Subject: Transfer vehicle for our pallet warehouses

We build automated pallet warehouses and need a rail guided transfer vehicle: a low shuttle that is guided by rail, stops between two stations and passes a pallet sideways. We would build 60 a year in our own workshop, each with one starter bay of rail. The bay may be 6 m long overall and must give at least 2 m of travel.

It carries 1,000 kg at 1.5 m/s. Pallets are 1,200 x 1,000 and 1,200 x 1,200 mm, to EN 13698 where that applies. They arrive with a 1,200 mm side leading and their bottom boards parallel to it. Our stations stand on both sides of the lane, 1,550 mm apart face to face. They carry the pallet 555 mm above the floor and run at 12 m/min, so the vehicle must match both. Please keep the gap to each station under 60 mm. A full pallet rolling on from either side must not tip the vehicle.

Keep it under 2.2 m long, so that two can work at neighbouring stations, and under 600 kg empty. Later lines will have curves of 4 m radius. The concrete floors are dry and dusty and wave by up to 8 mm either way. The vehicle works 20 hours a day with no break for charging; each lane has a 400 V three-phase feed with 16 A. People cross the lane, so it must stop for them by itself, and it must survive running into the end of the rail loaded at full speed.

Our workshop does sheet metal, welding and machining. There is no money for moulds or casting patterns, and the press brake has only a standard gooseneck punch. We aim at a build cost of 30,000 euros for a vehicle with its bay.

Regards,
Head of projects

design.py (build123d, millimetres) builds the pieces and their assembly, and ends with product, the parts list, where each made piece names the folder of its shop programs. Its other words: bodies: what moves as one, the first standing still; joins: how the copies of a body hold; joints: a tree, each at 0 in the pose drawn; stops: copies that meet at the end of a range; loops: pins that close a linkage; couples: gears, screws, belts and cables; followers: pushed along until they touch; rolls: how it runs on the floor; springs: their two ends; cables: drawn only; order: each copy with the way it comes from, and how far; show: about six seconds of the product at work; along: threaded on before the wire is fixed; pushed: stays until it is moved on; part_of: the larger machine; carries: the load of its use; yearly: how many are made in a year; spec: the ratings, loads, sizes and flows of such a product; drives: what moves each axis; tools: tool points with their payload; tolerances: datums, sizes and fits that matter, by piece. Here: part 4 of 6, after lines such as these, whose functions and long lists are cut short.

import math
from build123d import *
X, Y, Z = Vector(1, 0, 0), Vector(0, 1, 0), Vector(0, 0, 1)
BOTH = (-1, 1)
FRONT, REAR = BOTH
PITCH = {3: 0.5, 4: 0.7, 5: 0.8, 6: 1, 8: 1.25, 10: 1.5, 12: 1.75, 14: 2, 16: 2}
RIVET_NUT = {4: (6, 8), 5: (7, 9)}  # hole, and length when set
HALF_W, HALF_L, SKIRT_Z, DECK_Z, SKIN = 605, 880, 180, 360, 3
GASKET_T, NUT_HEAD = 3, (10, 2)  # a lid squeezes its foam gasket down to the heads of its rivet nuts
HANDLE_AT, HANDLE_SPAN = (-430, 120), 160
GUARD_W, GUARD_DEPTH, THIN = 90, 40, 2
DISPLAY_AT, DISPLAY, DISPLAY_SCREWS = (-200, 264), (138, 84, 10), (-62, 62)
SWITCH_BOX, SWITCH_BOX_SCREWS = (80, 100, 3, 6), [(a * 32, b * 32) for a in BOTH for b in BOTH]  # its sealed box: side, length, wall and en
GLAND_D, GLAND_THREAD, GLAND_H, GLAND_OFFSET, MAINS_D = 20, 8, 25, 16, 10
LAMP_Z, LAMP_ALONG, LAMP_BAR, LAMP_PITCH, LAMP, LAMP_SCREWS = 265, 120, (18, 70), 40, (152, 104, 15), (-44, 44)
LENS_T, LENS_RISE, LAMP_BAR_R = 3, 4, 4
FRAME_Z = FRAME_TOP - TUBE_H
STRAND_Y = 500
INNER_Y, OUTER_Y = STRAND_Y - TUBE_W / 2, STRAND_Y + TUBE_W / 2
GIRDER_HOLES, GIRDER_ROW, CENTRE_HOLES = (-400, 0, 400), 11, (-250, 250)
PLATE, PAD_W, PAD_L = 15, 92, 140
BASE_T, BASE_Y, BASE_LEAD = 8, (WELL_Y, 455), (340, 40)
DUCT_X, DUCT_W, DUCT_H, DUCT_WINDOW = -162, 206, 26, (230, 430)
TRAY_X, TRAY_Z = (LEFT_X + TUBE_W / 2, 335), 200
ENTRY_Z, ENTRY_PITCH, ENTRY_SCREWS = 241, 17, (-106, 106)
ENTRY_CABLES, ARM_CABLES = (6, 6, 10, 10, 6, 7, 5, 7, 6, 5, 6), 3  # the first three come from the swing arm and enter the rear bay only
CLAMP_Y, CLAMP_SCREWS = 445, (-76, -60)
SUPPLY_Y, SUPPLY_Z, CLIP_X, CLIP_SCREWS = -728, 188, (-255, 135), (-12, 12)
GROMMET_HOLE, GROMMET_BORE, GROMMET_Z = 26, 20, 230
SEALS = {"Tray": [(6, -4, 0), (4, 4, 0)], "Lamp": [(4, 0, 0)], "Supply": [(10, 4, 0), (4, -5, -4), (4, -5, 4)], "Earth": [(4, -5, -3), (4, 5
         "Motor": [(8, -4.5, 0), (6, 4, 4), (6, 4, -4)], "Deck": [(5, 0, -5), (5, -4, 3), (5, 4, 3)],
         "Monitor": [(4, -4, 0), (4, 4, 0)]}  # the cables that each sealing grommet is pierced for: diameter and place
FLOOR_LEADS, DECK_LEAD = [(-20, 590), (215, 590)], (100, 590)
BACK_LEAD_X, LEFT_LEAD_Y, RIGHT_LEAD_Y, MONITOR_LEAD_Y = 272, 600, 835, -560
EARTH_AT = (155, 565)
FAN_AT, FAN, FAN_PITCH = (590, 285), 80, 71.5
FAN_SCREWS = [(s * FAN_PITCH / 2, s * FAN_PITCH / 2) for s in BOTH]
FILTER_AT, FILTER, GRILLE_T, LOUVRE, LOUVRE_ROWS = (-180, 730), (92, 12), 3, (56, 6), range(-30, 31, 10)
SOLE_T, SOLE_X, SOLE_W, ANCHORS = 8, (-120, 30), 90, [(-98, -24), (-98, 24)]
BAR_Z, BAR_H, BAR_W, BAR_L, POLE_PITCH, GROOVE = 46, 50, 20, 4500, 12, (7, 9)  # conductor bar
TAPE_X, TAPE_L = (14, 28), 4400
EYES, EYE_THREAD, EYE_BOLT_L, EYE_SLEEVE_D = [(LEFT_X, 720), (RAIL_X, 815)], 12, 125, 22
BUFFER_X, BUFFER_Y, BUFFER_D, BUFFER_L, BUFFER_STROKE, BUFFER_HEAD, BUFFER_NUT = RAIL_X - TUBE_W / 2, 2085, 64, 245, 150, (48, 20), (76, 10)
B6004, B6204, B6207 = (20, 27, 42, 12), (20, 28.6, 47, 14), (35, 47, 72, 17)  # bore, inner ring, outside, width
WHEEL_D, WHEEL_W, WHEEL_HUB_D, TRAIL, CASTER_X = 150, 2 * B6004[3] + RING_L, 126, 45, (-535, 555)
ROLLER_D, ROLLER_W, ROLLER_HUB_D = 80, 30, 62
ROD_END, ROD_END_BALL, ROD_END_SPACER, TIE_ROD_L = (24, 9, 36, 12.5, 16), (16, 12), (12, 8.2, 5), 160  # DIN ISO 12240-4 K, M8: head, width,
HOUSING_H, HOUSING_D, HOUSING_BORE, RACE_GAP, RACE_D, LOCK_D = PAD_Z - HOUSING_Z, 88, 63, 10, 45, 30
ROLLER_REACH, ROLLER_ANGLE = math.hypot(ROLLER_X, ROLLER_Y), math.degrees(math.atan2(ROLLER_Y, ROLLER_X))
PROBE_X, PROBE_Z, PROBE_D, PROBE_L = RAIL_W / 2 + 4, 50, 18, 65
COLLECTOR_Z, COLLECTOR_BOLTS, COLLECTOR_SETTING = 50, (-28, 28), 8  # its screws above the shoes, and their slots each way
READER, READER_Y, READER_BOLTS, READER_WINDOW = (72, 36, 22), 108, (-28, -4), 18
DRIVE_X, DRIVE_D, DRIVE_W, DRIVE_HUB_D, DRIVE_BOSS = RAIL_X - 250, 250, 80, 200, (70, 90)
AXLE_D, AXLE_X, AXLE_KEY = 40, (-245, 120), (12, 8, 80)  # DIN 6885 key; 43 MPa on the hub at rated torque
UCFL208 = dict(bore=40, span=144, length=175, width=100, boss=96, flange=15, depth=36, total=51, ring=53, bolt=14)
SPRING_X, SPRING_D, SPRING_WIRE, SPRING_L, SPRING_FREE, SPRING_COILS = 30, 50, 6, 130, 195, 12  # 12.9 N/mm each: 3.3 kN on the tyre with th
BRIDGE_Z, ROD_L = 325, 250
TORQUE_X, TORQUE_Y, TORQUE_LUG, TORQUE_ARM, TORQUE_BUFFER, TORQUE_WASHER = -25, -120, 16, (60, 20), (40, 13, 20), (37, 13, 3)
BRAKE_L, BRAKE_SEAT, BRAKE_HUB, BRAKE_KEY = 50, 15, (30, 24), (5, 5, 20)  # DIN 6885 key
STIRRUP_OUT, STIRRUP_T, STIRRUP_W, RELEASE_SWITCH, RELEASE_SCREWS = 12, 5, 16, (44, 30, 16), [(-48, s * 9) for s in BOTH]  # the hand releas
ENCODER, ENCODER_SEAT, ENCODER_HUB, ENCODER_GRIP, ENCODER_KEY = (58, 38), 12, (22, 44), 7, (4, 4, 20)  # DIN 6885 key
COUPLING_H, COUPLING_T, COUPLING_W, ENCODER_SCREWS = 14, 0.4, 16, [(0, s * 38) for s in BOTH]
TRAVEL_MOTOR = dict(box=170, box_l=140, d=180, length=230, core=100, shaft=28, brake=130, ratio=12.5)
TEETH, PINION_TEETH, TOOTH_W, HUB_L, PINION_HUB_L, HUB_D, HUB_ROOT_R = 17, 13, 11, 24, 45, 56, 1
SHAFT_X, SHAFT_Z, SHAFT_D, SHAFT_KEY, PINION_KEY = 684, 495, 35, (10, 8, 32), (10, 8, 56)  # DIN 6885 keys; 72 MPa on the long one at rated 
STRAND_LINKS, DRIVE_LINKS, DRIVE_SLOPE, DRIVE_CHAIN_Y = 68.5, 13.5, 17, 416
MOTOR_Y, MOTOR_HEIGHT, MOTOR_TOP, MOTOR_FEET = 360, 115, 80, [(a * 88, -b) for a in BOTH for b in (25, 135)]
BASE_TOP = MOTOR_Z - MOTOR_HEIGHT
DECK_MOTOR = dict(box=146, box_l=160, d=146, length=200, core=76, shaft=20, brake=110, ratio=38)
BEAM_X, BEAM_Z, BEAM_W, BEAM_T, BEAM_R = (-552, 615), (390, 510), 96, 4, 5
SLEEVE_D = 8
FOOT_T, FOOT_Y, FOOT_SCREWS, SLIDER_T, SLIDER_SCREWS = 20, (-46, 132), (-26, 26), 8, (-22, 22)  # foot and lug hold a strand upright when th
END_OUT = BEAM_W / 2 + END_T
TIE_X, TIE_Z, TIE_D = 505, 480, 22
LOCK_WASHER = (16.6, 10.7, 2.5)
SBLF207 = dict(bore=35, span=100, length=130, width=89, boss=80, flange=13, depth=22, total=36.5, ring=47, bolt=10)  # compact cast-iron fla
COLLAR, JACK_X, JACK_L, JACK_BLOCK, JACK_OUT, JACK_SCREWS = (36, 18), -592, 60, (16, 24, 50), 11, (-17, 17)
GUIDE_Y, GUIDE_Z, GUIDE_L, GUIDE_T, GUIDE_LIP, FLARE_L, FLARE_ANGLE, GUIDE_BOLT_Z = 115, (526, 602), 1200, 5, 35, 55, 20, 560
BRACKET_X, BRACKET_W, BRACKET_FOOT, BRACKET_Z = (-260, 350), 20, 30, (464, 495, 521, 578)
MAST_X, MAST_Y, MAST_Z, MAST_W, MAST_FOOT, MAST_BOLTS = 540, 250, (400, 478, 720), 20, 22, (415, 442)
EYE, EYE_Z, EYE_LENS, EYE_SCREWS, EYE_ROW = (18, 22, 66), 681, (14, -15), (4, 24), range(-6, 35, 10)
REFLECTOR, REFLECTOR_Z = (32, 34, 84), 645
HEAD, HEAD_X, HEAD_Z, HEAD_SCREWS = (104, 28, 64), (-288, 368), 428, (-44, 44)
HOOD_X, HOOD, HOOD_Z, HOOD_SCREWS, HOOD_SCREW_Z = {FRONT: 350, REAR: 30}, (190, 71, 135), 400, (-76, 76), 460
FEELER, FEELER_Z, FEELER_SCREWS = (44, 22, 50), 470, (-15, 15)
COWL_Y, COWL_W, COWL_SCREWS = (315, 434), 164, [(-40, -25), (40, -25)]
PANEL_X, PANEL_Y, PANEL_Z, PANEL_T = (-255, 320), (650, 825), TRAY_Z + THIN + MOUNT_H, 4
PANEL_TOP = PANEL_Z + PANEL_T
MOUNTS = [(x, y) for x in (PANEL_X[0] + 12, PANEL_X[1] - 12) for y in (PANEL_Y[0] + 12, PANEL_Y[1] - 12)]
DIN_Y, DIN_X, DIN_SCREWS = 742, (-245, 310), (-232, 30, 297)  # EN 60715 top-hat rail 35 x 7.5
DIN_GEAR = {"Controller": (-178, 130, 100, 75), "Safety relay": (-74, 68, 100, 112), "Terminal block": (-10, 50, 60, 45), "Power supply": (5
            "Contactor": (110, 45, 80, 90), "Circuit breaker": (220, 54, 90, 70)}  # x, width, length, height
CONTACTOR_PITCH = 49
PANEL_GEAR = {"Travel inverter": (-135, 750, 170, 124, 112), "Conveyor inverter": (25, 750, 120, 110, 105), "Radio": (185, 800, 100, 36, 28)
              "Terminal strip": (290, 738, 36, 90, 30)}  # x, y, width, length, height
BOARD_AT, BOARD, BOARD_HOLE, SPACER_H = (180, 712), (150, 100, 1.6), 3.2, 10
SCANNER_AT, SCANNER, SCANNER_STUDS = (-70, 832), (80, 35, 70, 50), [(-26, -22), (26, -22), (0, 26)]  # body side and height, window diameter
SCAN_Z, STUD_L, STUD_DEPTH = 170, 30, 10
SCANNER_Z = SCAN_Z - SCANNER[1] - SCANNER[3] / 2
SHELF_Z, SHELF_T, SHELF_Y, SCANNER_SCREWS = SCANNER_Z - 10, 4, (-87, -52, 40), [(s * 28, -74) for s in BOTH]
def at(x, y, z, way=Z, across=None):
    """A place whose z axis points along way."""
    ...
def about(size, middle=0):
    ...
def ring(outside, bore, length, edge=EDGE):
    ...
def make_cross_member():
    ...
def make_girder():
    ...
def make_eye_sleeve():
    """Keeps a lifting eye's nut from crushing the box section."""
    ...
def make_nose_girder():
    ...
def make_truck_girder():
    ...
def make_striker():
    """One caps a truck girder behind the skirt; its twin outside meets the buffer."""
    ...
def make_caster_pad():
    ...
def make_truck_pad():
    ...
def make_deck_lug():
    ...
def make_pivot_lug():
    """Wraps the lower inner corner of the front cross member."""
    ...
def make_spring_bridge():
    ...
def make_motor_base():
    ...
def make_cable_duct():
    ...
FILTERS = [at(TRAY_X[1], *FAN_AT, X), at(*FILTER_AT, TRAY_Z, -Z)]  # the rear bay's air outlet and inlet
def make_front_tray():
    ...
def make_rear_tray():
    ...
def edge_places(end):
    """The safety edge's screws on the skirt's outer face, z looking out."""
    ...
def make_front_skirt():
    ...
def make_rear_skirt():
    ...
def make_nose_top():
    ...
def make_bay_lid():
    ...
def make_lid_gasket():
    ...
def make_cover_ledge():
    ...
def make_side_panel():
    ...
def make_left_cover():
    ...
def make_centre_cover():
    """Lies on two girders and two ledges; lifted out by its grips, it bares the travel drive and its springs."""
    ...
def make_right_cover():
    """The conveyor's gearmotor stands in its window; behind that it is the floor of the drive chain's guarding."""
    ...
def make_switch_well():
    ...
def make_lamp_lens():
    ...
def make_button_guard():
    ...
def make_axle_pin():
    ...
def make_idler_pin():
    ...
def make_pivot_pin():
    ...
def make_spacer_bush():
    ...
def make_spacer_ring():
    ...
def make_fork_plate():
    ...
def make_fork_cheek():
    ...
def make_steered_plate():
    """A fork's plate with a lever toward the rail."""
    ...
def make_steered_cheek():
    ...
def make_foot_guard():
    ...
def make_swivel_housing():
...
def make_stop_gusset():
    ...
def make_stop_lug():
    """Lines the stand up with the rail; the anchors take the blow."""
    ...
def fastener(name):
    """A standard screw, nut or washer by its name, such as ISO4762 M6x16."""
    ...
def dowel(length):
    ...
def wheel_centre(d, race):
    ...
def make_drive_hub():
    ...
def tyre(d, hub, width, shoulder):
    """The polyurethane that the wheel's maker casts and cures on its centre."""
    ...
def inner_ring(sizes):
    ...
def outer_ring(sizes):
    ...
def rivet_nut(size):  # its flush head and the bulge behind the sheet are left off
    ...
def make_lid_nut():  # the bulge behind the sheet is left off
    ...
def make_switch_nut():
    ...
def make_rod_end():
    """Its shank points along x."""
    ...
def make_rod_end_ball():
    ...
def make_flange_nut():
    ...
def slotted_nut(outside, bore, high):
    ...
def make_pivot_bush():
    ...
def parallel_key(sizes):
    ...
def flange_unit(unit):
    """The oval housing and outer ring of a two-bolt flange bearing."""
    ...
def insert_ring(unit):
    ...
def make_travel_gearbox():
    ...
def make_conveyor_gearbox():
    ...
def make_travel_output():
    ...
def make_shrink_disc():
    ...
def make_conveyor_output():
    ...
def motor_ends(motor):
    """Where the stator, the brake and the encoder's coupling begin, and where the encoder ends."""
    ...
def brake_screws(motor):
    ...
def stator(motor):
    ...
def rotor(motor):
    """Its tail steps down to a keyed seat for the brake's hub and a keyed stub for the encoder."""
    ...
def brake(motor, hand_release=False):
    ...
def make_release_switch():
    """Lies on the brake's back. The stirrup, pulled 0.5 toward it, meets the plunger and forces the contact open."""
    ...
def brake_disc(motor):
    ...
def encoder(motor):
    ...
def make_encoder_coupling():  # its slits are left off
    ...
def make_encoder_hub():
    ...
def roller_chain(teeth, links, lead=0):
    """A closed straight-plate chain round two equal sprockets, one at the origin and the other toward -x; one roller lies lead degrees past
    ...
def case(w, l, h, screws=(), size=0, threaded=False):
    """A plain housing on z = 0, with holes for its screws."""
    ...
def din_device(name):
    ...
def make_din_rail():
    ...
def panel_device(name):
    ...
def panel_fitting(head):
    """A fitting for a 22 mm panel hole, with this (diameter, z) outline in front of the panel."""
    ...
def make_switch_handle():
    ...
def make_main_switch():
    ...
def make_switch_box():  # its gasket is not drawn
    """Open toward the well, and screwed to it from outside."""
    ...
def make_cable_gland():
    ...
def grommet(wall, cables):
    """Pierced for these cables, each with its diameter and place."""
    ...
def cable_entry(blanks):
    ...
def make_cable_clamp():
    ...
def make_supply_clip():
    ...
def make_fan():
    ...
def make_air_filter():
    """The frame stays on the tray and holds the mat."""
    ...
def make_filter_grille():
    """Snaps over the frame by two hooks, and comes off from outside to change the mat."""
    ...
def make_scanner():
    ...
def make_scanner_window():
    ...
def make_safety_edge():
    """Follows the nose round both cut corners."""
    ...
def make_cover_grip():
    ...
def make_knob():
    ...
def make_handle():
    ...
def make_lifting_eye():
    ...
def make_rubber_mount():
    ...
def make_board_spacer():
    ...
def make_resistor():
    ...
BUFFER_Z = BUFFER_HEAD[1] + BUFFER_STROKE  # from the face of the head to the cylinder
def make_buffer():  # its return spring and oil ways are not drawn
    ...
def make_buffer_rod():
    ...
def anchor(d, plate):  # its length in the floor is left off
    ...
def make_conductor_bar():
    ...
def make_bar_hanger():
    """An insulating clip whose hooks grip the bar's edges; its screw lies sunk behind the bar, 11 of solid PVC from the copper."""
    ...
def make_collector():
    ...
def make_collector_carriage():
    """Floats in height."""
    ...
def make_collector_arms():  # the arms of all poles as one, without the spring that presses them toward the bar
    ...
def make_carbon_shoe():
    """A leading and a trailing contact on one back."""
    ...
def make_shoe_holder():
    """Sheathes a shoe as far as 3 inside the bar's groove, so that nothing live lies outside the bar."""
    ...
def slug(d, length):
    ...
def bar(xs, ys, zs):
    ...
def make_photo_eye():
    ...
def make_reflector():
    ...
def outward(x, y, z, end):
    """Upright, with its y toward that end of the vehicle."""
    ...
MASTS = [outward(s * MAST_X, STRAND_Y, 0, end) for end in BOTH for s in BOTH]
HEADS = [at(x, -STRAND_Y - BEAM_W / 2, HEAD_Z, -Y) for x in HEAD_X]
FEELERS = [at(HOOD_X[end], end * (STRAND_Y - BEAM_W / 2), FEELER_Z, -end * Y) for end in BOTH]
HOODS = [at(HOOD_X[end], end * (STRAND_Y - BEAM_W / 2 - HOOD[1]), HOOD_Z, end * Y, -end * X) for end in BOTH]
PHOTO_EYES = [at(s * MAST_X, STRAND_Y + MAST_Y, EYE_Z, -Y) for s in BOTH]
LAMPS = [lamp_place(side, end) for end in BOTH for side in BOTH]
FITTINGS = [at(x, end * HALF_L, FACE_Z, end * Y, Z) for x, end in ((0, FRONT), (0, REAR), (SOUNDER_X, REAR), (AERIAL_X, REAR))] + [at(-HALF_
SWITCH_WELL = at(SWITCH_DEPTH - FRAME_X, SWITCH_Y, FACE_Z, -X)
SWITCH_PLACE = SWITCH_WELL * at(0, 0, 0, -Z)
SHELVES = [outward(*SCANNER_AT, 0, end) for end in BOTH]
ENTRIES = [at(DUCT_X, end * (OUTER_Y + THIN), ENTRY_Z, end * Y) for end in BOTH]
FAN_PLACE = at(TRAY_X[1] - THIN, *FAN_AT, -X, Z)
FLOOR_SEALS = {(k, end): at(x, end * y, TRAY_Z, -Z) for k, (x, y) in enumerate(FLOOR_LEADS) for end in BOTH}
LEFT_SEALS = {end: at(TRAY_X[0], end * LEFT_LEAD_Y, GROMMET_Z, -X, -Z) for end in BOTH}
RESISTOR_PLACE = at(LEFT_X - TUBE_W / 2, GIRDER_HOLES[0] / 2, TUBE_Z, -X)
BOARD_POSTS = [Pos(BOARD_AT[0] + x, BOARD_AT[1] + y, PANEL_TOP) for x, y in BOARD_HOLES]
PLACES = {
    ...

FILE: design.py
    "Bracket bolt": [at(x, end * (STRAND_Y + BEAM_W / 2 + BRACKET_FOOT), TIE_Z, end * Y) for end in BOTH for x in BRACKET_X],
    "Bracket nut": [at(x, end * (STRAND_Y + BEAM_W / 2 - BEAM_T), TIE_Z, -end * Y) for end in BOTH for x in BRACKET_X],
    "Guide screw": [at(x, end * (STRAND_Y + GUIDE_Y), GUIDE_BOLT_Z, -end * Y) for end in BOTH for x in GUIDE_BOLTS],
    "Sensor post": MASTS,
    "Post screw": [mast * at(0, END_OUT + MAST_FOOT, z, Y) for mast in MASTS for z in MAST_BOLTS],
    "Photo eye": PHOTO_EYES,
    "Photo eye screw": [eye * Pos(0, z, EYE[1]) for eye in PHOTO_EYES for z in EYE_SCREWS],
    "Reflector": [mast * Pos(0, MAST_Y + MAST_W / 2, REFLECTOR_Z) for mast in MASTS[:2]],
    "Reflector screw": [mast * at(0, MAST_Y + (MAST_W - REFLECTOR[1]) / 2, EYE_Z + z, -Y) for mast in MASTS[:2] for z in EYE_SCREWS],
    "Optical data head": HEADS,
    "Data head screw": [head * Pos(x, 0, HEAD[1]) for head in HEADS for x in HEAD_SCREWS],
    "Pallet sensor": FEELERS,
    "Pallet sensor screw": [feeler * Pos(x, 0, FEELER[1]) for feeler in FEELERS for x in FEELER_SCREWS],
    "Sensor hood": HOODS,
    "Hood pillar": [hood * Pos(x, HOOD_SCREW_Z - HOOD_Z, THIN) for hood in HOODS for x in HOOD_SCREWS],
    "Hood screw": [hood * at(x, HOOD_SCREW_Z - HOOD_Z, 0, -Z) for hood in HOODS for x in HOOD_SCREWS],

    "Lamp lens": [lamp * Pos(0, 0, -SKIN) for lamp in LAMPS],
    "Signal lamp": [lamp * Pos(0, 0, -SKIN - LENS_T - LAMP[2]) for lamp in LAMPS],
    "Lamp screw": [lamp * Pos(0, v) for lamp in LAMPS for v in LAMP_SCREWS],
    "Button guard": FITTINGS[:2],
    "Emergency stop button": [place * Pos(0, 0, THIN) for place in FITTINGS[:2]],
    "Sounder": FITTINGS[2:3],
    "Aerial": FITTINGS[3:4],
    "Reset button": FITTINGS[4:],
    "Fitting nut": [place * at(0, 0, -SKIN, -Z) for place in FITTINGS],
    "Switch handle": [SWITCH_WELL * at(0, 0, THIN, Z, Y)],
    "Main switch": [SWITCH_PLACE],
    "Switch box": [SWITCH_PLACE],

    "Switch box screw": [SWITCH_WELL * Pos(x, y, THIN) for x, y in SWITCH_BOX_SCREWS],
    "Cable gland": [SWITCH_PLACE * Pos(s * GLAND_OFFSET, 0, SWITCH_BOX[1]) for s in BOTH],
    "Status display": [at(DISPLAY_AT[0], -HALF_L, DISPLAY_AT[1], -Y)],
    "Display screw": [at(DISPLAY_AT[0] + x, -HALF_L - DISPLAY[2], DISPLAY_AT[1], -Y) for x in DISPLAY_SCREWS],
    "Safety edge": [outward(0, 0, 0, end) for end in BOTH],
    "Edge screw": [place * at(0, 0, -SKIN, -Z) for end in BOTH for place in edge_places(end)],
    "Scanner bracket": SHELVES,
    **{name: [shelf * Pos(0, 0, SCANNER_Z) for shelf in SHELVES] for name in ("Safety scanner", "Scanner window")},
    "Scanner screw": [shelf * at(x, y, TRAY_Z - SHELF_T, -Z) for shelf in SHELVES for x, y in SCANNER_SCREWS],
    "Levelling stud": [shelf * at(x, y, SCANNER_Z + STUD_DEPTH - STUD_L, -Z) for shelf in SHELVES for x, y in SCANNER_STUDS],
    "Levelling nut": [shelf * at(x, y, z, way) for shelf in SHELVES for z, way in ((SHELF_Z, Z), (SHELF_Z - SHELF_T, -Z)) for x, y in SCANNER_STUDS],
    "Front cable entry": ENTRIES[:1],
    "Cable entry": ENTRIES[1:],
    "Rivet nut M4": [entry * Pos(x, 0) for entry in ENTRIES for x in ENTRY_SCREWS],
    "Entry screw": [entry * Pos(x, 0, 8) for entry in ENTRIES for x in ENTRY_SCREWS],
    "Cable clamp": [Pos(DUCT_X, CLAMP_Y, FRAME_Z - DUCT_H + THIN)],
    "Clamp screw": [at(DUCT_X + x, CLAMP_Y, FRAME_Z - DUCT_H, -Z) for x in CLAMP_SCREWS],
    "Tray grommet": [FLOOR_SEALS[0, FRONT], FLOOR_SEALS[0, REAR], FLOOR_SEALS[1, REAR], LEFT_SEALS[REAR]],
    "Earth grommet": [FLOOR_SEALS[1, FRONT]],
    "Supply grommet": [LEFT_SEALS[FRONT]],
    "Monitor grommet": [at(TRAY_X[0], MONITOR_LEAD_Y, GROMMET_Z, -X, -Z)],
    "Lamp grommet": [at(TRAY_X[1], end * RIGHT_LEAD_Y, GROMMET_Z, X) for end in BOTH],
    "Motor grommet": [at(BACK_LEAD_X, OUTER_Y, GROMMET_Z, -Y)],
    "Deck grommet": [outward(*DECK_LEAD, DECK_Z, end) for end in BOTH],
    "Base grommet": [Pos(*BASE_LEAD, BASE_TOP)],
    "Earth stud": [at(EARTH_AT[0], end * EARTH_AT[1], TRAY_Z, -Z) for end in BOTH],
    "Earth nut": [Pos(EARTH_AT[0], end * EARTH_AT[1], TRAY_Z + THIN) for end in BOTH],
    "Bay fan": [FAN_PLACE],
    "Fan screw": [FAN_PLACE * Pos(x, y, 25) for x, y in FAN_SCREWS],
    "Air filter": FILTERS,
    "Filter mat": FILTERS,
    "Filter grille": FILTERS,
    "Filter screw": [FILTERS[1] * at(x, y, -THIN, -Z) for x, y in FAN_SCREWS],
    "Braking resistor": [RESISTOR_PLACE],
    "Resistor screw": [RESISTOR_PLACE * Pos(x, 0, 3) for x in about(GIRDER_HOLES[2])],
    "Rubber mount": [Pos(x, end * y, TRAY_Z + THIN) for end in BOTH for x, y in MOUNTS],
    "Mount screw": [at(x, end * y, TRAY_Z, -Z) for end in BOTH for x, y in MOUNTS],
    "Panel screw": [Pos(x, end * y, PANEL_TOP) for end in BOTH for x, y in MOUNTS],
    "Control panel": [Pos(0, 0, PANEL_Z)],
    "Drive panel": [Pos(0, 0, PANEL_Z)],
    "DIN rail": [Pos(0, -DIN_Y, PANEL_TOP)],
    "DIN rail screw": [Pos(x, -DIN_Y, PANEL_TOP + 1) for x in DIN_SCREWS],
    **{name: [Pos(sizes[0] + k * CONTACTOR_PITCH, -DIN_Y, PANEL_TOP) for k in range(1 + (name == "Contactor"))] for name, sizes in DIN_GEAR.items()},
    **{name: [Pos(*sizes[:2], PANEL_TOP)] for name, sizes in PANEL_GEAR.items()},
    "Gear screw": [Pos(x, y, PANEL_TOP + 3) for name in PANEL_GEAR for x, y in gear_screws(name)],
    "Board spacer": BOARD_POSTS,
    "Interface board": [Pos(*BOARD_AT, PANEL_TOP + SPACER_H)],
    "Board screw": [post * Pos(0, 0, SPACER_H + BOARD[2]) for post in BOARD_POSTS],
}

STANDARD = {
    "Rail screw": "ISO10642 M8x90", "Conductor screw": "ISO10642 M5x16", "Stop screw": "ISO4762 M8x16", "Lid screw": "ISO7380 M5x12", "Grip screw": "ISO7380 M6x12",
    "Cover screw": "ISO7380 M5x8", "Eye nut": f"ISO7040 M{EYE_THREAD}", "Fork screw": "ISO4762 M8x16", "Pin washer": "ISO7089 M16", "Pin nut": "ISO7040 M16",
    "Housing screw": "ISO4762 M10x20", "Truck screw": "ISO4762 M8x30", "Hanger bolt": "ISO4017 M8x20", "Collector washer": "ISO7089 M6", "Collector screw": "ISO4762 M6x16",
    "Reader screw": "ISO7380 M4x25", "Spring rod": f"ROD M12x{ROD_L}", "Rod lock nut": "ISO4035 M12", "Axle bearing bolt": "ISO4017 M14x30",
    "Bearing set screw": "ISO4026 M6x6", "Torque arm screw": "ISO4762 M12x100", "Strip screw": "ISO4762 M6x20", "Riser screw": "ISO10642 M8x35",
    "Foot washer": "ISO7089 M10", "Foot bolt": "ISO4017 M10x45", "Slider washer": "ISO7089 M6", "Slider screw": "ISO4762 M6x20", "Plate bolt": "ISO4017 M10x30",
    "Take-up block screw": "ISO4762 M6x30", "Jack bolt": f"ISO4017 M10x{JACK_L}", "Jack nut": "ISO4032 M10", "Shaft bearing bolt": "ISO4762 M10x25",
    "Sprocket set screw": "ISO4026 M8x10", "Motor bolt": "ISO4762 M10x45", "Motor washer": "ISO7089 M10", "Motor nut": "ISO7040 M10",
    "Guard screw": "ISO4762 M6x60", "Cowl screw": "ISO7380 M6x12", "Cap screw": "ISO7380 M6x10", "Bracket bolt": "ISO4017 M10x50", "Bracket nut": "ISO7040 M10",
    "Guide screw": "ISO10642 M6x16", "Tie bolt": "ISO4017 M10x60", "Post screw": "ISO4762 M6x30", "Photo eye screw": "ISO4762 M3x30", "Reflector screw": "ISO4762 M3x12",
    "Data head screw": "ISO4762 M4x35", "Pallet sensor screw": "ISO4762 M4x30", "Hood screw": "ISO4762 M5x80", "Lamp screw": "ISO7380 M4x16",
    "Display screw": "ISO7380 M3x16", "Edge screw": "ISO4762 M5x12", "Scanner screw": "ISO4762 M5x12", "Entry screw": "ISO7380 M4x16", "Fan screw": "ISO4762 M4x35",
    "Earth stud": "ISO4017 M6x16", "Earth nut": "ISO7040 M6", "Brake screw": "ISO4762 M6x60", "Encoder screw": "ISO7380 M3x6", "Clamp screw": "ISO7380 M4x12",
    "Clip screw": "ISO7380 M4x12", "Panel screw": "ISO7380 M6x10", "Rail earth screw": "ISO4017 M6x10",
    "Resistor screw": "ISO7380 M5x8", "Mount screw": "ISO7380 M6x8", "DIN rail screw": "ISO7380 M4x8", "Gear screw": "ISO7380 M4x8", "Board screw": "ISO4762 M3x6",
    "Flag screw": "ISO7380 M4x12", "Roller guard screw": "ISO7380 M6x12", "Torque arm nut": "ISO7040 M12", "Filter screw": "ISO7380 M4x10",
    "Encoder set screw": "ISO4026 M4x4", "Tie rod": f"ROD M8x{TIE_ROD_L}", "Tie rod nut": "ISO4035 M8", "Rod end screw": "ISO4762 M8x30", "Switch bracket screw": "ISO7380 M6x12",
    "Release switch screw": "ISO4762 M3x25", "Beam cover screw": "ISO7380 M4x6", "Switch box screw": "ISO7380 M4x12", "Levelling stud": f"ISO4026 M5x{STUD_L}",
    "Levelling nut": "ISO4032 M5", "Lever screw": "ISO4762 M8x40", "Lever nut": "ISO7040 M8",
}


def copies(name, piece=None):
    piece = piece or fastener(STANDARD[name])
    return [place * piece for place in PLACES[name]]


if __name__ == "__main__":
    assembly = Compound(children=[
        *copies("Guide rail", make_guide_rail()),  # Guide rail
        *copies("Rail post", make_rail_post()),  # Rail post
        *copies("Rail sole", make_rail_sole()),  # Rail sole
        *copies("Rail screw"),  # Rail screw
        *copies("Floor anchor", anchor(12, SOLE_T)),  # Floor anchor
        *copies("Conductor bar", make_conductor_bar()),  # Conductor bar
        *copies("Conductor", bar((-2, 0), about(BAR_L - 40), about(GROOVE[0]))),  # Conductor
        *copies("Rail earth screw"),  # Rail earth screw
        *copies("Bar hanger", make_bar_hanger()),  # Bar hanger
        *copies("Conductor screw"),  # Conductor screw
        *copies("Code tape", bar(TAPE_X, about(TAPE_L), (0, 1))),  # Code tape
        *copies("Overtravel flag", make_overtravel_flag()),  # Overtravel flag
        *copies("Flag screw"),  # Flag screw
        *copies("Stop base", make_stop_base()),  # Stop base
        *copies("Stop block", make_stop_block()),  # Stop block
        *copies("Stop gusset", make_stop_gusset()),  # Stop gusset
        *copies("Stop lug", make_stop_lug()),  # Stop lug
        *copies("Stop anchor", anchor(16, PLATE)),  # Stop anchor
        *copies("Stop screw"),  # Stop screw
        *copies("Buffer", make_buffer()),  # Buffer
        *copies("Buffer rod", make_buffer_rod()),  # Buffer rod
        *copies("Buffer nut", slotted_nut(BUFFER_NUT[0], BUFFER_D, BUFFER_NUT[1])),  # Buffer nut
        *copies("Cross member", make_cross_member()),  # Cross member
        *copies("Girder", make_girder()),  # Girder
        *copies("Nose girder", make_nose_girder()),  # Nose girder
        *copies("Truck girder", make_truck_girder()),  # Truck girder
        *copies("Eye sleeve", make_eye_sleeve()),  # Eye sleeve
        *copies("Striker", make_striker()),  # Striker
        *copies("Caster pad", make_caster_pad()),  # Caster pad
        *copies("Truck pad", make_truck_pad()),  # Truck pad
        *copies("Deck lug", make_deck_lug()),  # Deck lug
        *copies("Pivot lug", make_pivot_lug()),  # Pivot lug
        *copies("Spring bridge", make_spring_bridge()),  # Spring bridge
        *copies("Motor base", make_motor_base()),  # Motor base
        *copies("Cable duct", make_cable_duct()),  # Cable duct
        *copies("Front tray", make_front_tray()),  # Front tray
        *copies("Rear tray", make_rear_tray()),  # Rear tray
        *copies("Front skirt", make_front_skirt()),  # Front skirt
        *copies("Rear skirt", make_rear_skirt()),  # Rear skirt
        *copies("Switch well", make_switch_well()),  # Switch well
        *copies("Nose top", make_nose_top()),  # Nose top
        *copies("Cover ledge", make_cover_ledge()),  # Cover ledge
        *copies("Lid gasket", make_lid_gasket()),  # Lid gasket
        *copies("Bay lid", make_bay_lid()),  # Bay lid
        *copies("Lid rivet nut", make_lid_nut()),  # Lid rivet nut
        *copies("Rivet nut M5", rivet_nut(5)),  # Rivet nut M5
        *copies("Lid screw"),  # Lid screw
        *copies("Lid knob", make_knob()),  # Lid knob
        *copies("Handle", make_handle()),  # Handle
        *copies("Grip screw"),  # Grip screw
        *copies("Side panel", make_side_panel()),  # Side panel
        *copies("Left cover", make_left_cover()),  # Left cover
        *copies("Centre cover", make_centre_cover()),  # Centre cover
        *copies("Cover grip", make_cover_grip()),  # Cover grip
        *copies("Right cover", make_right_cover()),  # Right cover
        *copies("Cover screw"),  # Cover screw
        *copies("Lifting eye", make_lifting_eye()),  # Lifting eye
        *copies("Eye nut"),  # Eye nut
        *copies("Fork plate", make_fork_plate()),  # Fork plate
        *copies("Fork cheek", make_fork_cheek()),  # Fork cheek
        *copies("Steered plate", make_steered_plate()),  # Steered plate
        *copies("Steered cheek", make_steered_cheek()),  # Steered cheek
        *copies("Foot guard", make_foot_guard()),  # Foot guard
        *copies("Fork screw"),  # Fork screw
        *copies("Tie rod"),  # Tie rod
        *copies("Tie rod nut"),  # Tie rod nut
        *copies("Rod end", make_rod_end()),  # Rod end
        *copies("Rod end ball", make_rod_end_ball()),  # Rod end ball
        *copies("Rod end spacer", ring(*ROD_END_SPACER, 0)),  # Rod end spacer
        *copies("Rod end screw"),  # Rod end screw
        *copies("Lever screw"),  # Lever screw
        *copies("Lever nut"),  # Lever nut
        *copies("Wheel hub", wheel_centre(WHEEL_HUB_D, B6004)),  # Wheel hub
        *copies("Wheel tyre", tyre(WHEEL_D, WHEEL_HUB_D, WHEEL_W, 4)),  # Wheel tyre
        *copies("Roller hub", wheel_centre(ROLLER_HUB_D, B6204)),  # Roller hub
        *copies("Roller tyre", tyre(ROLLER_D, ROLLER_HUB_D, ROLLER_W, 3)),  # Roller tyre
        *copies("Wheel bearing inner ring", inner_ring(B6004)),  # Wheel bearing inner ring
        *copies("Wheel bearing outer ring", outer_ring(B6004)),  # Wheel bearing outer ring
        *copies("Hub bearing inner ring", inner_ring(B6204)),  # Hub bearing inner ring
        *copies("Hub bearing outer ring", outer_ring(B6204)),  # Hub bearing outer ring
        *copies("Spacer bush", make_spacer_bush()),  # Spacer bush
        *copies("Spacer ring", make_spacer_ring()),  # Spacer ring
        *copies("Axle pin", make_axle_pin()),  # Axle pin
        *copies("Pin washer"),  # Pin washer
        *copies("Pin nut"),  # Pin nut
        *copies("Swivel housing", make_swivel_housing()),  # Swivel housing
        *copies("Swivel bearing inner ring", inner_ring(B6207)),  # Swivel bearing inner ring
        *copies("Swivel bearing outer ring", outer_ring(B6207)),  # Swivel bearing outer ring
        *copies("Race spacer", make_race_spacer()),  # Race spacer
        *copies("Swivel pin", make_swivel_pin()),  # Swivel pin
        *copies("Swivel lock nut", slotted_nut(RACE_D, LOCK_D, 11)),  # Swivel lock nut
        *copies("Housing screw"),  # Housing screw
        *copies("Housing dowel", dowel(20)),  # Housing dowel
        *copies("Truck plate", make_truck_plate()),  # Truck plate
        *copies("Truck screw"),  # Truck screw
        *copies("Limit pin", make_limit_pin()),  # Limit pin
        *copies("Roller guard", make_roller_guard()),  # Roller guard
        *copies("Roller guard screw"),  # Roller guard screw
        *copies("Switch bracket", make_switch_bracket()),  # Switch bracket
        *copies("Switch bracket screw"),  # Switch bracket screw
        *copies("Overtravel switch", slug(PROBE_D, PROBE_L)),  # Overtravel switch
        *copies("Switch nut", make_switch_nut()),  # Switch nut
        *copies("Collector bracket", make_collector_bracket()),  # Collector bracket
        *copies("Hanger bolt"),  # Hanger bolt
        *copies("Current collector", make_collector()),  # Current collector
        *copies("Collector arms", make_collector_arms()),  # Collector arms
        *copies("Collector carriage", make_collector_carriage()),  # Collector carriage
        *copies("Carbon shoe", make_carbon_shoe()),  # Carbon shoe
        *copies("Shoe holder", make_shoe_holder()),  # Shoe holder
        *copies("Collector washer"),  # Collector washer
        *copies("Collector screw"),  # Collector screw
        *copies("Supply clip", make_supply_clip()),  # Supply clip
        *copies("Clip screw"),  # Clip screw
        *copies("Code reader", case(*READER, [(x, 0) for x in READER_BOLTS], 4)),  # Code reader
        *copies("Reader screw"),  # Reader screw
        *copies("Arm cheek", make_arm_cheek()),  # Arm cheek
        *copies("Arm tie", make_arm_tie()),  # Arm tie
        *copies("Arm tail", make_arm_tail()),  # Arm tail
        *copies("Pivot bush", make_pivot_bush()),  # Pivot bush
        *copies("Pivot pin", make_pivot_pin()),  # Pivot pin
        *copies("Spring seat", make_spring_seat()),  # Spring seat
        *copies("Preload spring", make_preload_spring()),  # Preload spring
        *copies("Spring adjuster", make_spring_adjuster()),  # Spring adjuster
        *copies("Spring rod"),  # Spring rod
        *copies("Rod lock nut"),  # Rod lock nut
        *copies("Rod stop nut", make_flange_nut()),  # Rod stop nut
        *copies("Drive hub", make_drive_hub()),  # Drive hub
        *copies("Drive tyre", tyre(DRIVE_D, DRIVE_HUB_D, DRIVE_W, 5)),  # Drive tyre
        *copies("Drive axle", make_drive_axle()),  # Drive axle
        *copies("Axle key", parallel_key(AXLE_KEY)),  # Axle key
        *copies("Axle spacer", make_axle_spacer()),  # Axle spacer
        *copies("Axle bearing housing", flange_unit(UCFL208)),  # Axle bearing housing
        *copies("Axle bearing inner ring", insert_ring(UCFL208)),  # Axle bearing inner ring
        *copies("Axle bearing bolt"),  # Axle bearing bolt
        *copies("Bearing set screw"),  # Bearing set screw
        *copies("Shrink disc", make_shrink_disc()),  # Shrink disc
        *copies("Torque arm", make_torque_arm()),  # Torque arm
        *copies("Torque buffer", ring(*TORQUE_BUFFER)),  # Torque buffer
        *copies("Torque washer", ring(*TORQUE_WASHER, 0)),  # Torque washer
        *copies("Torque arm screw"),  # Torque arm screw
        *copies("Torque arm nut"),  # Torque arm nut
        *copies("Travel gearbox", make_travel_gearbox()),  # Travel gearbox
        *copies("Travel gearbox output", make_travel_output()),  # Travel gearbox output
        *copies("Travel motor stator", stator(TRAVEL_MOTOR)),  # Travel motor stator
        *copies("Travel motor rotor", rotor(TRAVEL_MOTOR)),  # Travel motor rotor
        *copies("Travel brake", brake(TRAVEL_MOTOR, hand_release=True)),  # Travel brake
        *copies("Travel brake disc", brake_disc(TRAVEL_MOTOR)),  # Travel brake disc
        *copies("Travel encoder", encoder(TRAVEL_MOTOR)),  # Travel encoder
        *copies("Release switch", make_release_switch()),  # Release switch
        *copies("Release switch screw"),  # Release switch screw
        *copies("Near beam", make_near_beam()),  # Near beam
        *copies("Far beam", make_far_beam()),  # Far beam
        *copies("Beam cover", make_beam_cover()),  # Beam cover
        *copies("Beam cover screw"),  # Beam cover screw
        *copies("Strip channel", make_strip_channel()),  # Strip channel
        *copies("Wear strip", make_wear_strip()),  # Wear strip
        *copies("Strip screw"),  # Strip screw
        *copies("Riser", make_riser()),  # Riser
        *copies("Riser foot", make_riser_foot()),  # Riser foot
        *copies("Riser screw"),  # Riser screw
        *copies("Foot washer"),  # Foot washer
        *copies("Foot bolt"),  # Foot bolt
        *copies("Return slider", make_return_slider()),  # Return slider
        *copies("Slider sleeve", ring(SLEEVE_D, 6.2, SLIDER_T, 0)),  # Slider sleeve
        *copies("Slider washer"),  # Slider washer
        *copies("Slider screw"),  # Slider screw
        *copies("Beam tie", make_beam_tie()),  # Beam tie
        *copies("Idler plate", make_idler_plate()),  # Idler plate
        *copies("Head plate", make_head_plate()),  # Head plate
        *copies("Plate bolt"),  # Plate bolt
        *copies("Tie bolt"),  # Tie bolt
        *copies("Plate dowel", dowel(16)),  # Plate dowel
        *copies("Idler sprocket", make_idler_sprocket()),  # Idler sprocket
        *copies("Idler pin", make_idler_pin()),  # Idler pin
        *copies("Take-up collar", make_take_up_collar()),  # Take-up collar
        *copies("Take-up block", make_take_up_block()),  # Take-up block
        *copies("Take-up block screw"),  # Take-up block screw
        *copies("Jack bolt"),  # Jack bolt
        *copies("Jack nut"),  # Jack nut
        *copies("Cross shaft", make_cross_shaft()),  # Cross shaft
        *copies("Shaft key", parallel_key(SHAFT_KEY)),  # Shaft key
        *copies("Pinion key", parallel_key(PINION_KEY)),  # Pinion key
        *copies("Shaft bearing housing", flange_unit(SBLF207)),  # Shaft bearing housing
        *copies("Shaft bearing inner ring", insert_ring(SBLF207)),  # Shaft bearing inner ring
        *copies("Lock washer", ring(*LOCK_WASHER, 0)),  # Lock washer
        *copies("Shaft bearing bolt"),  # Shaft bearing bolt
        *copies("Head sprocket", make_head_sprocket()),  # Head sprocket
        *copies("Drive sprocket", make_drive_sprocket()),  # Drive sprocket
        *copies("Sprocket set screw"),  # Sprocket set screw
        *copies("Carrying chain", roller_chain(TEETH, STRAND_LINKS)),  # Carrying chain
        *copies("Drive chain", roller_chain(PINION_TEETH, DRIVE_LINKS, DRIVE_SLOPE)),  # Drive chain
        *copies("Conveyor gearbox", make_conveyor_gearbox()),  # Conveyor gearbox
        *copies("Conveyor motor stator", stator(DECK_MOTOR)),  # Conveyor motor stator
        *copies("Conveyor motor rotor", rotor(DECK_MOTOR)),  # Conveyor motor rotor
        *copies("Conveyor brake", brake(DECK_MOTOR)),  # Conveyor brake
        *copies("Conveyor brake disc", brake_disc(DECK_MOTOR)),  # Conveyor brake disc
        *copies("Conveyor encoder", encoder(DECK_MOTOR)),  # Conveyor encoder
        *copies("Conveyor gearbox output", make_conveyor_output()),  # Conveyor gearbox output
        *copies("Brake screw"),  # Brake screw
        *copies("Brake key", parallel_key(BRAKE_KEY)),  # Brake key
        *copies("Encoder key", parallel_key(ENCODER_KEY)),  # Encoder key
        *copies("Encoder coupling", make_encoder_coupling()),  # Encoder coupling
        *copies("Encoder hub", make_encoder_hub()),  # Encoder hub
        *copies("Encoder set screw"),  # Encoder set screw
        *copies("Encoder screw"),  # Encoder screw
        *copies("Motor bolt"),  # Motor bolt
        *copies("Motor washer"),  # Motor washer
        *copies("Motor nut"),  # Motor nut
        *copies("Chain guard", make_chain_guard()),  # Chain guard
        *copies("Guard pillar", make_guard_pillar()),  # Guard pillar
        *copies("Guard screw"),  # Guard screw
        *copies("Sprocket cowl", make_sprocket_cowl()),  # Sprocket cowl
        *copies("Cowl screw"),  # Cowl screw
        *copies("End cap", make_end_cap()),  # End cap
        *copies("Head cap", make_head_cap()),  # Head cap
        *copies("Far head cap", make_head_cap()),  # Far head cap
        *copies("Cap screw"),  # Cap screw
        *copies("Near guide", make_near_guide()),  # Near guide
        *copies("Far guide", make_far_guide()),  # Far guide
        *copies("Guide bracket", make_guide_bracket()),  # Guide bracket
        *copies("Guide end bracket", make_guide_end_bracket()),  # Guide end bracket
        *copies("Bracket bolt"),  # Bracket bolt
        *copies("Bracket nut"),  # Bracket nut
        *copies("Guide screw"),  # Guide screw
        *copies("Sensor post", make_sensor_post()),  # Sensor post
        *copies("Post screw"),  # Post screw
        *copies("Photo eye", make_photo_eye()),  # Photo eye
        *copies("Photo eye screw"),  # Photo eye screw
        *copies("Reflector", make_reflector()),  # Reflector
        *copies("Reflector screw"),  # Reflector screw
        *copies("Optical data head", case(HEAD[0], HEAD[2], HEAD[1], [(x, 0) for x in HEAD_SCREWS], 4)),  # Optical data head
        *copies("Data head screw"),  # Data head screw
        *copies("Pallet sensor", case(FEELER[0], FEELER[2], FEELER[1], [(x, 0) for x in FEELER_SCREWS], 4)),  # Pallet sensor
        *copies("Pallet sensor screw"),  # Pallet sensor screw
        *copies("Sensor hood", make_sensor_hood()),  # Sensor hood
        *copies("Hood pillar", make_hood_pillar()),  # Hood pillar
        *copies("Hood screw"),  # Hood screw
        *copies("Lamp lens", make_lamp_lens()),  # Lamp lens
        *copies("Signal lamp", case(*LAMP, [(0, v) for v in LAMP_SCREWS], 4, threaded=True)),  # Signal lamp
        *copies("Lamp screw"),  # Lamp screw
        *copies("Button guard", make_button_guard()),  # Button guard
        *copies("Emergency stop button", panel_fitting([(30, 0), (30, 12), (20, 12), (20, 20), (40, 22), (40, 30), (30, 35)])),  # Emergency stop button
        *copies("Sounder", panel_fitting([(30, 0), (30, 10), (24, 14)])),  # Sounder
        *copies("Aerial", panel_fitting([(50, 0), (50, 12), (40, 20)])),  # Aerial
        *copies("Reset button", panel_fitting([(30, 0), (30, 10), (22, 10), (22, 12)])),  # Reset button
        *copies("Fitting nut", ring(30, 22, 8)),  # Fitting nut
        *copies("Switch handle", make_switch_handle()),  # Switch handle
        *copies("Main switch", make_main_switch()),  # Main switch
        *copies("Switch box", make_switch_box()),  # Switch box
        *copies("Switch box screw"),  # Switch box screw
        *copies("Cable gland", make_cable_gland()),  # Cable gland
        *copies("Status display", case(*DISPLAY, [(x, 0) for x in DISPLAY_SCREWS], 3)),  # Status display
        *copies("Display screw"),  # Display screw
        *copies("Safety edge", make_safety_edge()),  # Safety edge
        *copies("Edge screw"),  # Edge screw
        *copies("Scanner bracket", make_scanner_bracket()),  # Scanner bracket
        *copies("Safety scanner", make_scanner()),  # Safety scanner
        *copies("Scanner window", make_scanner_window()),  # Scanner window
        *copies("Scanner screw"),  # Scanner screw
        *copies("Levelling stud"),  # Levelling stud
        *copies("Levelling nut"),  # Levelling nut
        *copies("Front cable entry", cable_entry(ARM_CABLES)),  # Front cable entry
        *copies("Cable entry", cable_entry(0)),  # Cable entry
        *copies("Rivet nut M4", rivet_nut(4)),  # Rivet nut M4
        *copies("Entry screw"),  # Entry screw
        *copies("Cable clamp", make_cable_clamp()),  # Cable clamp
        *copies("Clamp screw"),  # Clamp screw
        *copies("Tray grommet", grommet(THIN, SEALS["Tray"])),  # Tray grommet
        *copies("Earth grommet", grommet(THIN, SEALS["Earth"])),  # Earth grommet
        *copies("Supply grommet", grommet(THIN, SEALS["Supply"])),  # Supply grommet
        *copies("Monitor grommet", grommet(THIN, SEALS["Monitor"])),  # Monitor grommet
        *copies("Lamp grommet", grommet(THIN, SEALS["Lamp"])),  # Lamp grommet
        *copies("Motor grommet", grommet(THIN, SEALS["Motor"])),  # Motor grommet
        *copies("Deck grommet", grommet(SKIN, SEALS["Deck"])),  # Deck grommet
        *copies("Base grommet", grommet(BASE_T, [(GROMMET_BORE, 0, 0)])),  # Base grommet
        *copies("Earth stud"),  # Earth stud
        *copies("Earth nut"),  # Earth nut
        *copies("Bay fan", make_fan()),  # Bay fan
        *copies("Fan screw"),  # Fan screw
        *copies("Air filter", make_air_filter()),  # Air filter
        *copies("Filter mat", slug(FAN, FILTER[1])),  # Filter mat
        *copies("Filter grille", make_filter_grille()),  # Filter grille
        *copies("Filter screw"),  # Filter screw
        *copies("Braking resistor", make_resistor()),  # Braking resistor
        *copies("Resistor screw"),  # Resistor screw
        *copies("Rubber mount", make_rubber_mount()),  # Rubber mount
        *copies("Mount screw"),  # Mount screw
        *copies("Panel screw"),  # Panel screw
        *copies("Control panel", make_control_panel()),  # Control panel
        *copies("Drive panel", make_drive_panel()),  # Drive panel
        *copies("DIN rail", make_din_rail()),  # DIN rail
        *copies("DIN rail screw"),  # DIN rail screw
        *copies("Controller", din_device("Controller")),  # Controller
        *copies("Safety relay", din_device("Safety relay")),  # Safety relay
        *copies("Terminal block", din_device("Terminal block")),  # Terminal block
        *copies("Power supply", din_device("Power supply")),  # Power supply
        *copies("Contactor", din_device("Contactor")),  # Contactor
        *copies("Circuit breaker", din_device("Circuit breaker")),  # Circuit breaker
        *copies("Travel inverter", panel_device("Travel inverter")),  # Travel inverter
        *copies("Conveyor inverter", panel_device("Conveyor inverter")),  # Conveyor inverter
        *copies("Radio", panel_device("Radio")),  # Radio
        *copies("Terminal strip", panel_device("Terminal strip")),  # Terminal strip
        *copies("Gear screw"),  # Gear screw
        *copies("Board spacer", make_board_spacer()),  # Board spacer
        *copies("Interface board", make_interface_board()),  # Interface board
        *copies("Board screw"),  # Board screw
    ])


# ---- The product ----

def of(name, *numbers):
    """Copies of a piece by their numbers, or all of them."""
    return [f"{name}-{k}" for k in numbers or range(1, len(PLACES[name]) + 1)]


def nth(name, k, count):
    """The k-th set of count copies, counted from 0."""
    return of(name, *range(k * count + 1, (k + 1) * count + 1))


def every(*names):
    return [copy for name in names for copy in of(name)]


def place_of(copy):
    name, _, k = copy.rpartition("-")
    return PLACES[name][int(k) - 1]


def triple(vector):
    return [round(v, 4) + 0 for v in vector]


def axis_of(copy):
    return Plane(place_of(copy)).z_dir


def put(copies, way, travel=300):
    return [{"put": copies, "from": triple(way), "travel": travel}]


def carry(copies, *moves):
    return [{"put": copies, "path": [triple(move) for move in moves]}]


def fit(copies, sense=1, travel=0):
    """Steps that bring each copy along its own axis."""
    ways = {}
    for copy in copies:
        ways.setdefault(tuple(triple(axis_of(copy) * sense)), []).append(copy)
    length = STANDARD.get(copies[0].rpartition("-")[0], "").partition("x")[2]
    return [step for way, some in ways.items() for step in put(some, way, travel or int(length or 30) + 2)]


def group(name, first, *steps):
    return [{"group": name, "steps": [{"put": first}, *sum(steps, [])]}]


def thread(d, start, end, male=False, pitch=None):
    return {"male": male, "d": d, "pitch": pitch or PITCH[d], "from": list(start), "to": list(end)}


def made(material, finish, **more):
    return {"material": material, "finish": finish, **more}


def bought(name, finish, grams=None, **more):
    return {"bought": name, "finish": finish, **({"grams": grams} if grams else {}), **more}


def motor_parts(use, name, motor, brake_rating, grams, screws):
    _, tail, back, _ = motor_ends(motor)
    return {f"{use} gearbox output": bought(name, "steel", grams[0]),
            f"{use} motor stator": bought(name, DARK, grams[1], threads=[thread(6, (x, y, tail), (x, y, tail + 14)) for x, y in brake_screws(motor)]),
            f"{use} motor rotor": bought(name, "steel", grams[2]),
            f"{use} brake": bought("spring-applied brake " + brake_rating, DARK, grams[3], threads=[thread(3, (x, y, back), (x, y, back + 10)) for x, y in screws]),
            f"{use} brake disc": bought("spring-applied brake " + brake_rating, "dark grey", grams[4]),
            f"{use} encoder": bought(ENCODER_NAME, "black plastic", 260)}


def wheel_parts(use, name, centre, finish):
    return {f"{use} hub": bought(name, finish, material=centre), f"{use} tyre": bought(name, TREAD, material="polyurethane rubber")}


CASING, DARK = "#9a9d8e paint", "#23261f paint"
S235, C45, BAR_STEEL, ALLOY = "mild steel S235", "steel C45", "free-cutting steel 11SMnPb30", "aluminium 6061-T6"
BLUE, GREY, YELLOW, ZINC, BLACK, TREAD = "#0d1854 paint", "#c2c5c2 paint", "#dc9a22 paint", "zinc steel", "blackened steel", "#5a2a14 plastic"

MADE = {
    **{name: made(S235, BLUE) for name in ("Cross member", "Girder", "Nose girder", "Truck girder", "Striker", "Caster pad", "Cover ledge", "Deck lug", "Pivot lug",
                                           "Motor base", "Cable duct", "Front tray", "Rear tray", "Front skirt", "Rear skirt", "Nose top", "Bay lid", "Side panel", "Left cover",
                                           "Centre cover", "Right cover", "Switch well", "Eye sleeve", "Arm cheek", "Arm tie", "Arm tail", "Spring seat", "Torque arm")},
    **{name: made(S235, YELLOW) for name in ("Stop base", "Stop block", "Stop gusset", "Stop lug", "End cap", "Head cap")},
    "Far head cap": made(S235, GREY, folder="head_cap"),
    "Spring bridge": made(S235, BLUE, threads=[thread(12, (DRIVE_X + s * SPRING_X, 0, 0), (DRIVE_X + s * SPRING_X, 0, PLATE)) for s in BOTH]),
    "Truck pad": made(S235, BLUE, threads=[thread(10, (0, -ROLLER_REACH, 0), (0, -ROLLER_REACH, PLATE))]),
    **{name: made(S235, GREY) for name in ("Near beam", "Far beam", "Strip channel", "Sensor hood", "Chain guard")},
    **{name: made(S235, ZINC) for name in ("Rail sole", "Fork plate", "Fork cheek", "Truck plate", "Collector bracket", "Riser foot", "Idler plate", "Head plate", "Take-up block",
                                           "Near guide", "Far guide", "Guide bracket", "Guide end bracket", "Sensor post", "Foot guard", "Roller guard", "Overtravel flag")},
    **{name: made(BAR_STEEL, ZINC) for name in ("Spacer bush", "Spacer ring", "Race spacer", "Spring adjuster", "Axle spacer", "Beam tie", "Take-up collar",
                                                "Guard pillar", "Hood pillar", "Swivel housing")},
    "Limit pin": made(BAR_STEEL, ZINC, threads=[thread(10, (0, 0, 3), (0, 0, PLATE - 1), True)]),
    **{name: made(C45, BLACK) for name in ("Axle pin", "Idler pin", "Pivot pin", "Swivel pin", "Head sprocket", "Drive sprocket", "Idler sprocket", "Drive axle")},
    "Cross shaft": made(C45, "steel"),
    **{name: made(ALLOY, "aluminium") for name in ("Rail post", "Riser")},
    "Guide rail": made("aluminium 6063-T6", "aluminium"),
    **{name: made("galvanised steel DX51D", ZINC) for name in ("Control panel", "Drive panel")},
    "Lid gasket": made("foam", "black rubber"),
    "Preload spring": made("spring steel", BLACK),
    "Sprocket cowl": made(S235, CASING),
    "Button guard": made("stainless steel 304", "stainless steel"),
    "Wear strip": made("HDPE", "white plastic"),
    "Return slider": made("acetal (POM)", "white plastic"),
    "Lamp lens": made("acrylic", "white plastic"),
    "Interface board": made("FR4", "green"),
    **{name: made(S235, ZINC) for name in ("Steered plate", "Steered cheek", "Switch bracket")},
    "Scanner bracket": made(S235, "black paint"),
    "Beam cover": made(S235, GREY),
}

TRAVEL_NAME = "geared motor 2.2 kW 400 V 1440 rpm IP54 with planetary gearbox 12.5:1, plain hollow shaft 40 H7 for a shrink disc"
DECK_NAME = "geared motor 0.75 kW 400 V 1410 rpm IP54 with planetary gearbox 38:1"
SCANNER_NAME = "safety laser scanner 24 V 6 W, 5 m range, 8 switched field sets"
COLLECTOR_NAME = "sprung double current collector, 4 poles with a twin shoe in an insulating holder each, floating 10 up and down, 25 A 500 V"
ENCODER_NAME = "incremental safety encoder 58 with keyed hollow shaft 12 and stator coupling, 1024 lines sine and cosine, 24 V 1 W"
BUFFER_NAME = "hydraulic buffer M64 x 2, stroke 150, 3400 J, with return spring"
ROD_END_NAME = "rod end DIN ISO 12240-4 K, female M8, PTFE lined"
SWITCH_NAME = "main switch 3 poles 400 V 25 A with shrouded terminals and lockable handle, 22 mm"
BAR_NAME = "conductor bar with end feed, 4 poles, 60 A 500 V"
LOCKED = ("Lid", "Grip", "Cover", "Cap", "Post", "Cowl", "Strip", "Mount", "Panel", "Gear", "DIN rail", "Resistor", "Scanner", "Edge", "Clamp", "Clip", "Collector", "Guide",
          "Fork", "Housing", "Truck", "Axle bearing", "Bearing set", "Sprocket set", "Riser", "Foot", "Plate", "Tie", "Brake",
          "Conductor", "Flag", "Roller guard", "Hanger", "Filter", "Encoder set", "Encoder", "Rod end", "Switch bracket", "Release switch", "Reader", "Levelling stud")  # screws and bolts that shake
FITTING_THREAD = [thread(22, (0, 0, 0), (0, 0, -16), True, 1.5)]
BOUGHT = {
    **{name: {"bought": size + " with thread lock" * (name.removesuffix(" screw").removesuffix(" bolt") in LOCKED)} for name, size in STANDARD.items()},
    **{name: bought(f"screw anchor M{d} for concrete", ZINC, hosted=True, threads=[thread(d, (0, 0, 0), (0, 0, -plate), True)])
       for name, d, plate in (("Floor anchor", 12, SOLE_T), ("Stop anchor", 16, PLATE))},
    "Conductor bar": bought(BAR_NAME, "#2c2620 plastic", material="PVC"),
    "Bar hanger": bought("insulating hanger clip for the conductor bar", "black plastic", material="PA6"),
    "Conductor": bought(BAR_NAME, "copper", material="copper"),
    **{f"Rivet nut M{size}": bought(f"knurled blind rivet nut M{size}, flush head", ZINC, material="steel", threads=[thread(size, (0, 0, 0), (0, 0, -length))])
       for size, (_, length) in RIVET_NUT.items()},
    "Lid rivet nut": bought("knurled blind rivet nut M5, spacer head", ZINC, material="steel", threads=[thread(5, (0, 0, NUT_HEAD[1]), (0, 0, -RIVET_NUT[5][1]))]),
    "Lock washer": bought("wedge-lock washer pair for M10", ZINC, material="steel"),
    "Supply clip": bought("cable clip for 10 mm", "black plastic", 10, threads=[thread(4, (0, y, 0), (0, y, -12)) for y in CLIP_SCREWS]),
    "Reset button": bought("push button 22 mm, one make contact", "blue plastic", 30, threads=FITTING_THREAD),
    "Code tape": bought("self-adhesive position code tape", "#b5281e plastic", material="PVC"),
    "Buffer": bought(BUFFER_NAME, BLACK, 4100, threads=[thread(BUFFER_D, (0, 0, BUFFER_Z), (0, 0, BUFFER_Z + BUFFER_L), True, 2)]),
    "Buffer rod": bought(BUFFER_NAME, "chrome", 900),
    "Buffer nut": bought("slotted ring nut M64 x 2", BLACK, threads=[thread(BUFFER_D, (0, 0, 0), (0, 0, BUFFER_NUT[1]), pitch=2)]),
    "Overtravel switch": bought("inductive safety switch M18, 8 mm range, 24 V 1 W", "chrome", 70, threads=[thread(PROBE_D, (0, 0, 0), (0, 0, PROBE_L), True, 1)]),
    "Switch nut": bought("thin nut M18 x 1", "chrome", threads=[thread(PROBE_D, (0, 0, 0), (0, 0, 4), pitch=1)]),
    "Cover grip": bought("round snap-in recessed grip 48", "black plastic", material="PA6"),
    **wheel_parts("Wheel", "wheel 150 x 28 for 360 kg at 1.5 m/s, Vulkollan 93 Shore A cast on an aluminium centre, for two bearings 6004", "aluminium", "aluminium"),
    **wheel_parts("Roller", "guide roller 80 x 30, polyurethane 92 Shore A cast on an aluminium centre, for two bearings 6204", "aluminium", "aluminium"),
    **wheel_parts("Drive", "drive wheel 250 x 80 for 1200 kg, polyurethane 92 Shore A cast on an iron centre, bore 40 H7 with keyway", "cast iron", BLACK),
    **{f"Wheel bearing {part} ring": bought("ball bearing 6004-2RS, 20 x 42 x 12", "steel", material="steel") for part in ("inner", "outer")},
    "Housing dowel": {"bought": "ISO2338 8x20"},
    "Plate dowel": {"bought": "ISO2338 8x16"},
    "Lid knob": bought("mushroom knob 38, M6", "chrome", 50, threads=[thread(6, (0, 0, 0), (0, 0, 12))]),
    "Handle": bought("bow handle 160, M6", "black plastic", 70, threads=[thread(6, (x, 0, 0), (x, 0, 12)) for x in about(HANDLE_SPAN)]),
    "Lifting eye": bought(f"swivelling lifting point M{EYE_THREAD} x {EYE_BOLT_L}, 750 kg in any direction", ZINC, threads=[thread(EYE_THREAD, (0, 0, -70), (0, 0, -EYE_BOLT_L), True)]),
    "Rod end": bought(ROD_END_NAME, ZINC, material="steel", threads=[thread(8, (ROD_END[2], 0, 0), (ROD_END[2] - ROD_END[4], 0, 0))]),
    "Rod end ball": bought(ROD_END_NAME, "steel", material="steel"),
    "Rod end spacer": bought("spacer sleeve 12 x 8.2 x 5", ZINC, material="steel"),
    **{f"Hub bearing {part} ring": bought("ball bearing 6204-2RS, 20 x 47 x 14", "steel", material="steel") for part in ("inner", "outer")},
    **{f"Swivel bearing {part} ring": bought("ball bearing 6207-2RS, 35 x 72 x 17", "steel", grams) for part, grams in (("inner", 95), ("outer", 195))},
    "Swivel lock nut": bought("self-locking bearing nut M30 x 1.5", ZINC, threads=[thread(LOCK_D, (0, 0, 0), (0, 0, 11), pitch=1.5)]),
    "Current collector": bought(COLLECTOR_NAME, "black plastic", 150, threads=[thread(6, (0, y, COLLECTOR_Z), (14, y, COLLECTOR_Z)) for y in COLLECTOR_BOLTS]),
    "Collector arms": bought(COLLECTOR_NAME, "black plastic", 70),
    "Collector carriage": bought(COLLECTOR_NAME, "black plastic", 120),
    "Carbon shoe": bought(COLLECTOR_NAME, "dark grey", 18),
    "Shoe holder": bought(COLLECTOR_NAME, "black plastic", material="PA6"),
    "Code reader": bought("position code reader 24 V 3 W", "black plastic", 130),
    "Pivot bush": bought("flanged sintered bronze bush 20 x 24 x 16", "bronze", material="sintered bronze"),
    "Rod stop nut": bought("self-locking flange nut DIN 6926 M12", ZINC, threads=[thread(12, (0, 0, 0), (0, 0, 16))]),
    "Axle key": bought("parallel key DIN 6885 A 12 x 8 x 80", "steel"),
    "Shaft key": bought("parallel key DIN 6885 A 10 x 8 x 32", "steel"),
    "Pinion key": bought("parallel key DIN 6885 A 10 x 8 x 56", "steel"),
    "Brake key": bought("parallel key DIN 6885 A 5 x 5 x 20", "steel"),
    "Encoder key": bought("parallel key DIN 6885 A 4 x 4 x 20", "steel"),
    "Encoder coupling": bought(ENCODER_NAME, "stainless steel", material="stainless spring steel 301", flexible=True),
    "Release switch": bought("safety position switch with a positive-opening contact, 24 V, IP67", "black plastic", 40),
    "Encoder hub": bought(ENCODER_NAME, "steel", 40, threads=[thread(4, (ENCODER_HUB[0] / 2, 0, ENCODER_GRIP), (ENCODER_SEAT / 2, 0, ENCODER_GRIP))]),
    "Shrink disc": bought("shrink disc 50 x 90, clamp with eight screws M6", BLACK, 800),
    "Torque buffer": bought("rubber buffer 40 x 13 x 22 for a torque arm, drawn up to 20", "black rubber", material="rubber"),
    "Torque washer": bought("large washer ISO 7093 for M12", ZINC, material="steel"),
    **{f"{use} bearing housing": bought(name, "dark grey paint", grams) for use, name, grams in (("Axle", "flange ball bearing UCFL208", 1300), ("Shaft", "flange ball bearing SBLF207", 510))},
    **{f"{use} bearing inner ring": bought(name, "steel", threads=[thread(6, (0, unit["ring"] / 2, unit["total"] - 6), (0, unit["bore"] / 2, unit["total"] - 6))])
       for use, name, unit in (("Axle", "flange ball bearing UCFL208", UCFL208), ("Shaft", "flange ball bearing SBLF207", SBLF207))},
    **motor_parts("Travel", TRAVEL_NAME, TRAVEL_MOTOR, "14 N m 24 V 24 W with lockable hand release", (7500, 15000, 8500, 3700, 300), ENCODER_SCREWS + RELEASE_SCREWS),
    **motor_parts("Conveyor", DECK_NAME, DECK_MOTOR, "7.5 N m 24 V 20 W", (5000, 7000, 3800, 2000, 200), ENCODER_SCREWS),
    "Travel gearbox": bought(TRAVEL_NAME, CASING, 9500),
    "Conveyor gearbox": bought(DECK_NAME, CASING, 10000, threads=[thread(6, (x, MOTOR_TOP, z), (x, MOTOR_TOP - 13, z)) for x, z in COWL_SCREWS]),
    "Carrying chain": bought("roller chain ISO 606 12B-1, straight plates, 154 links", BLACK, 3800, material="steel"),
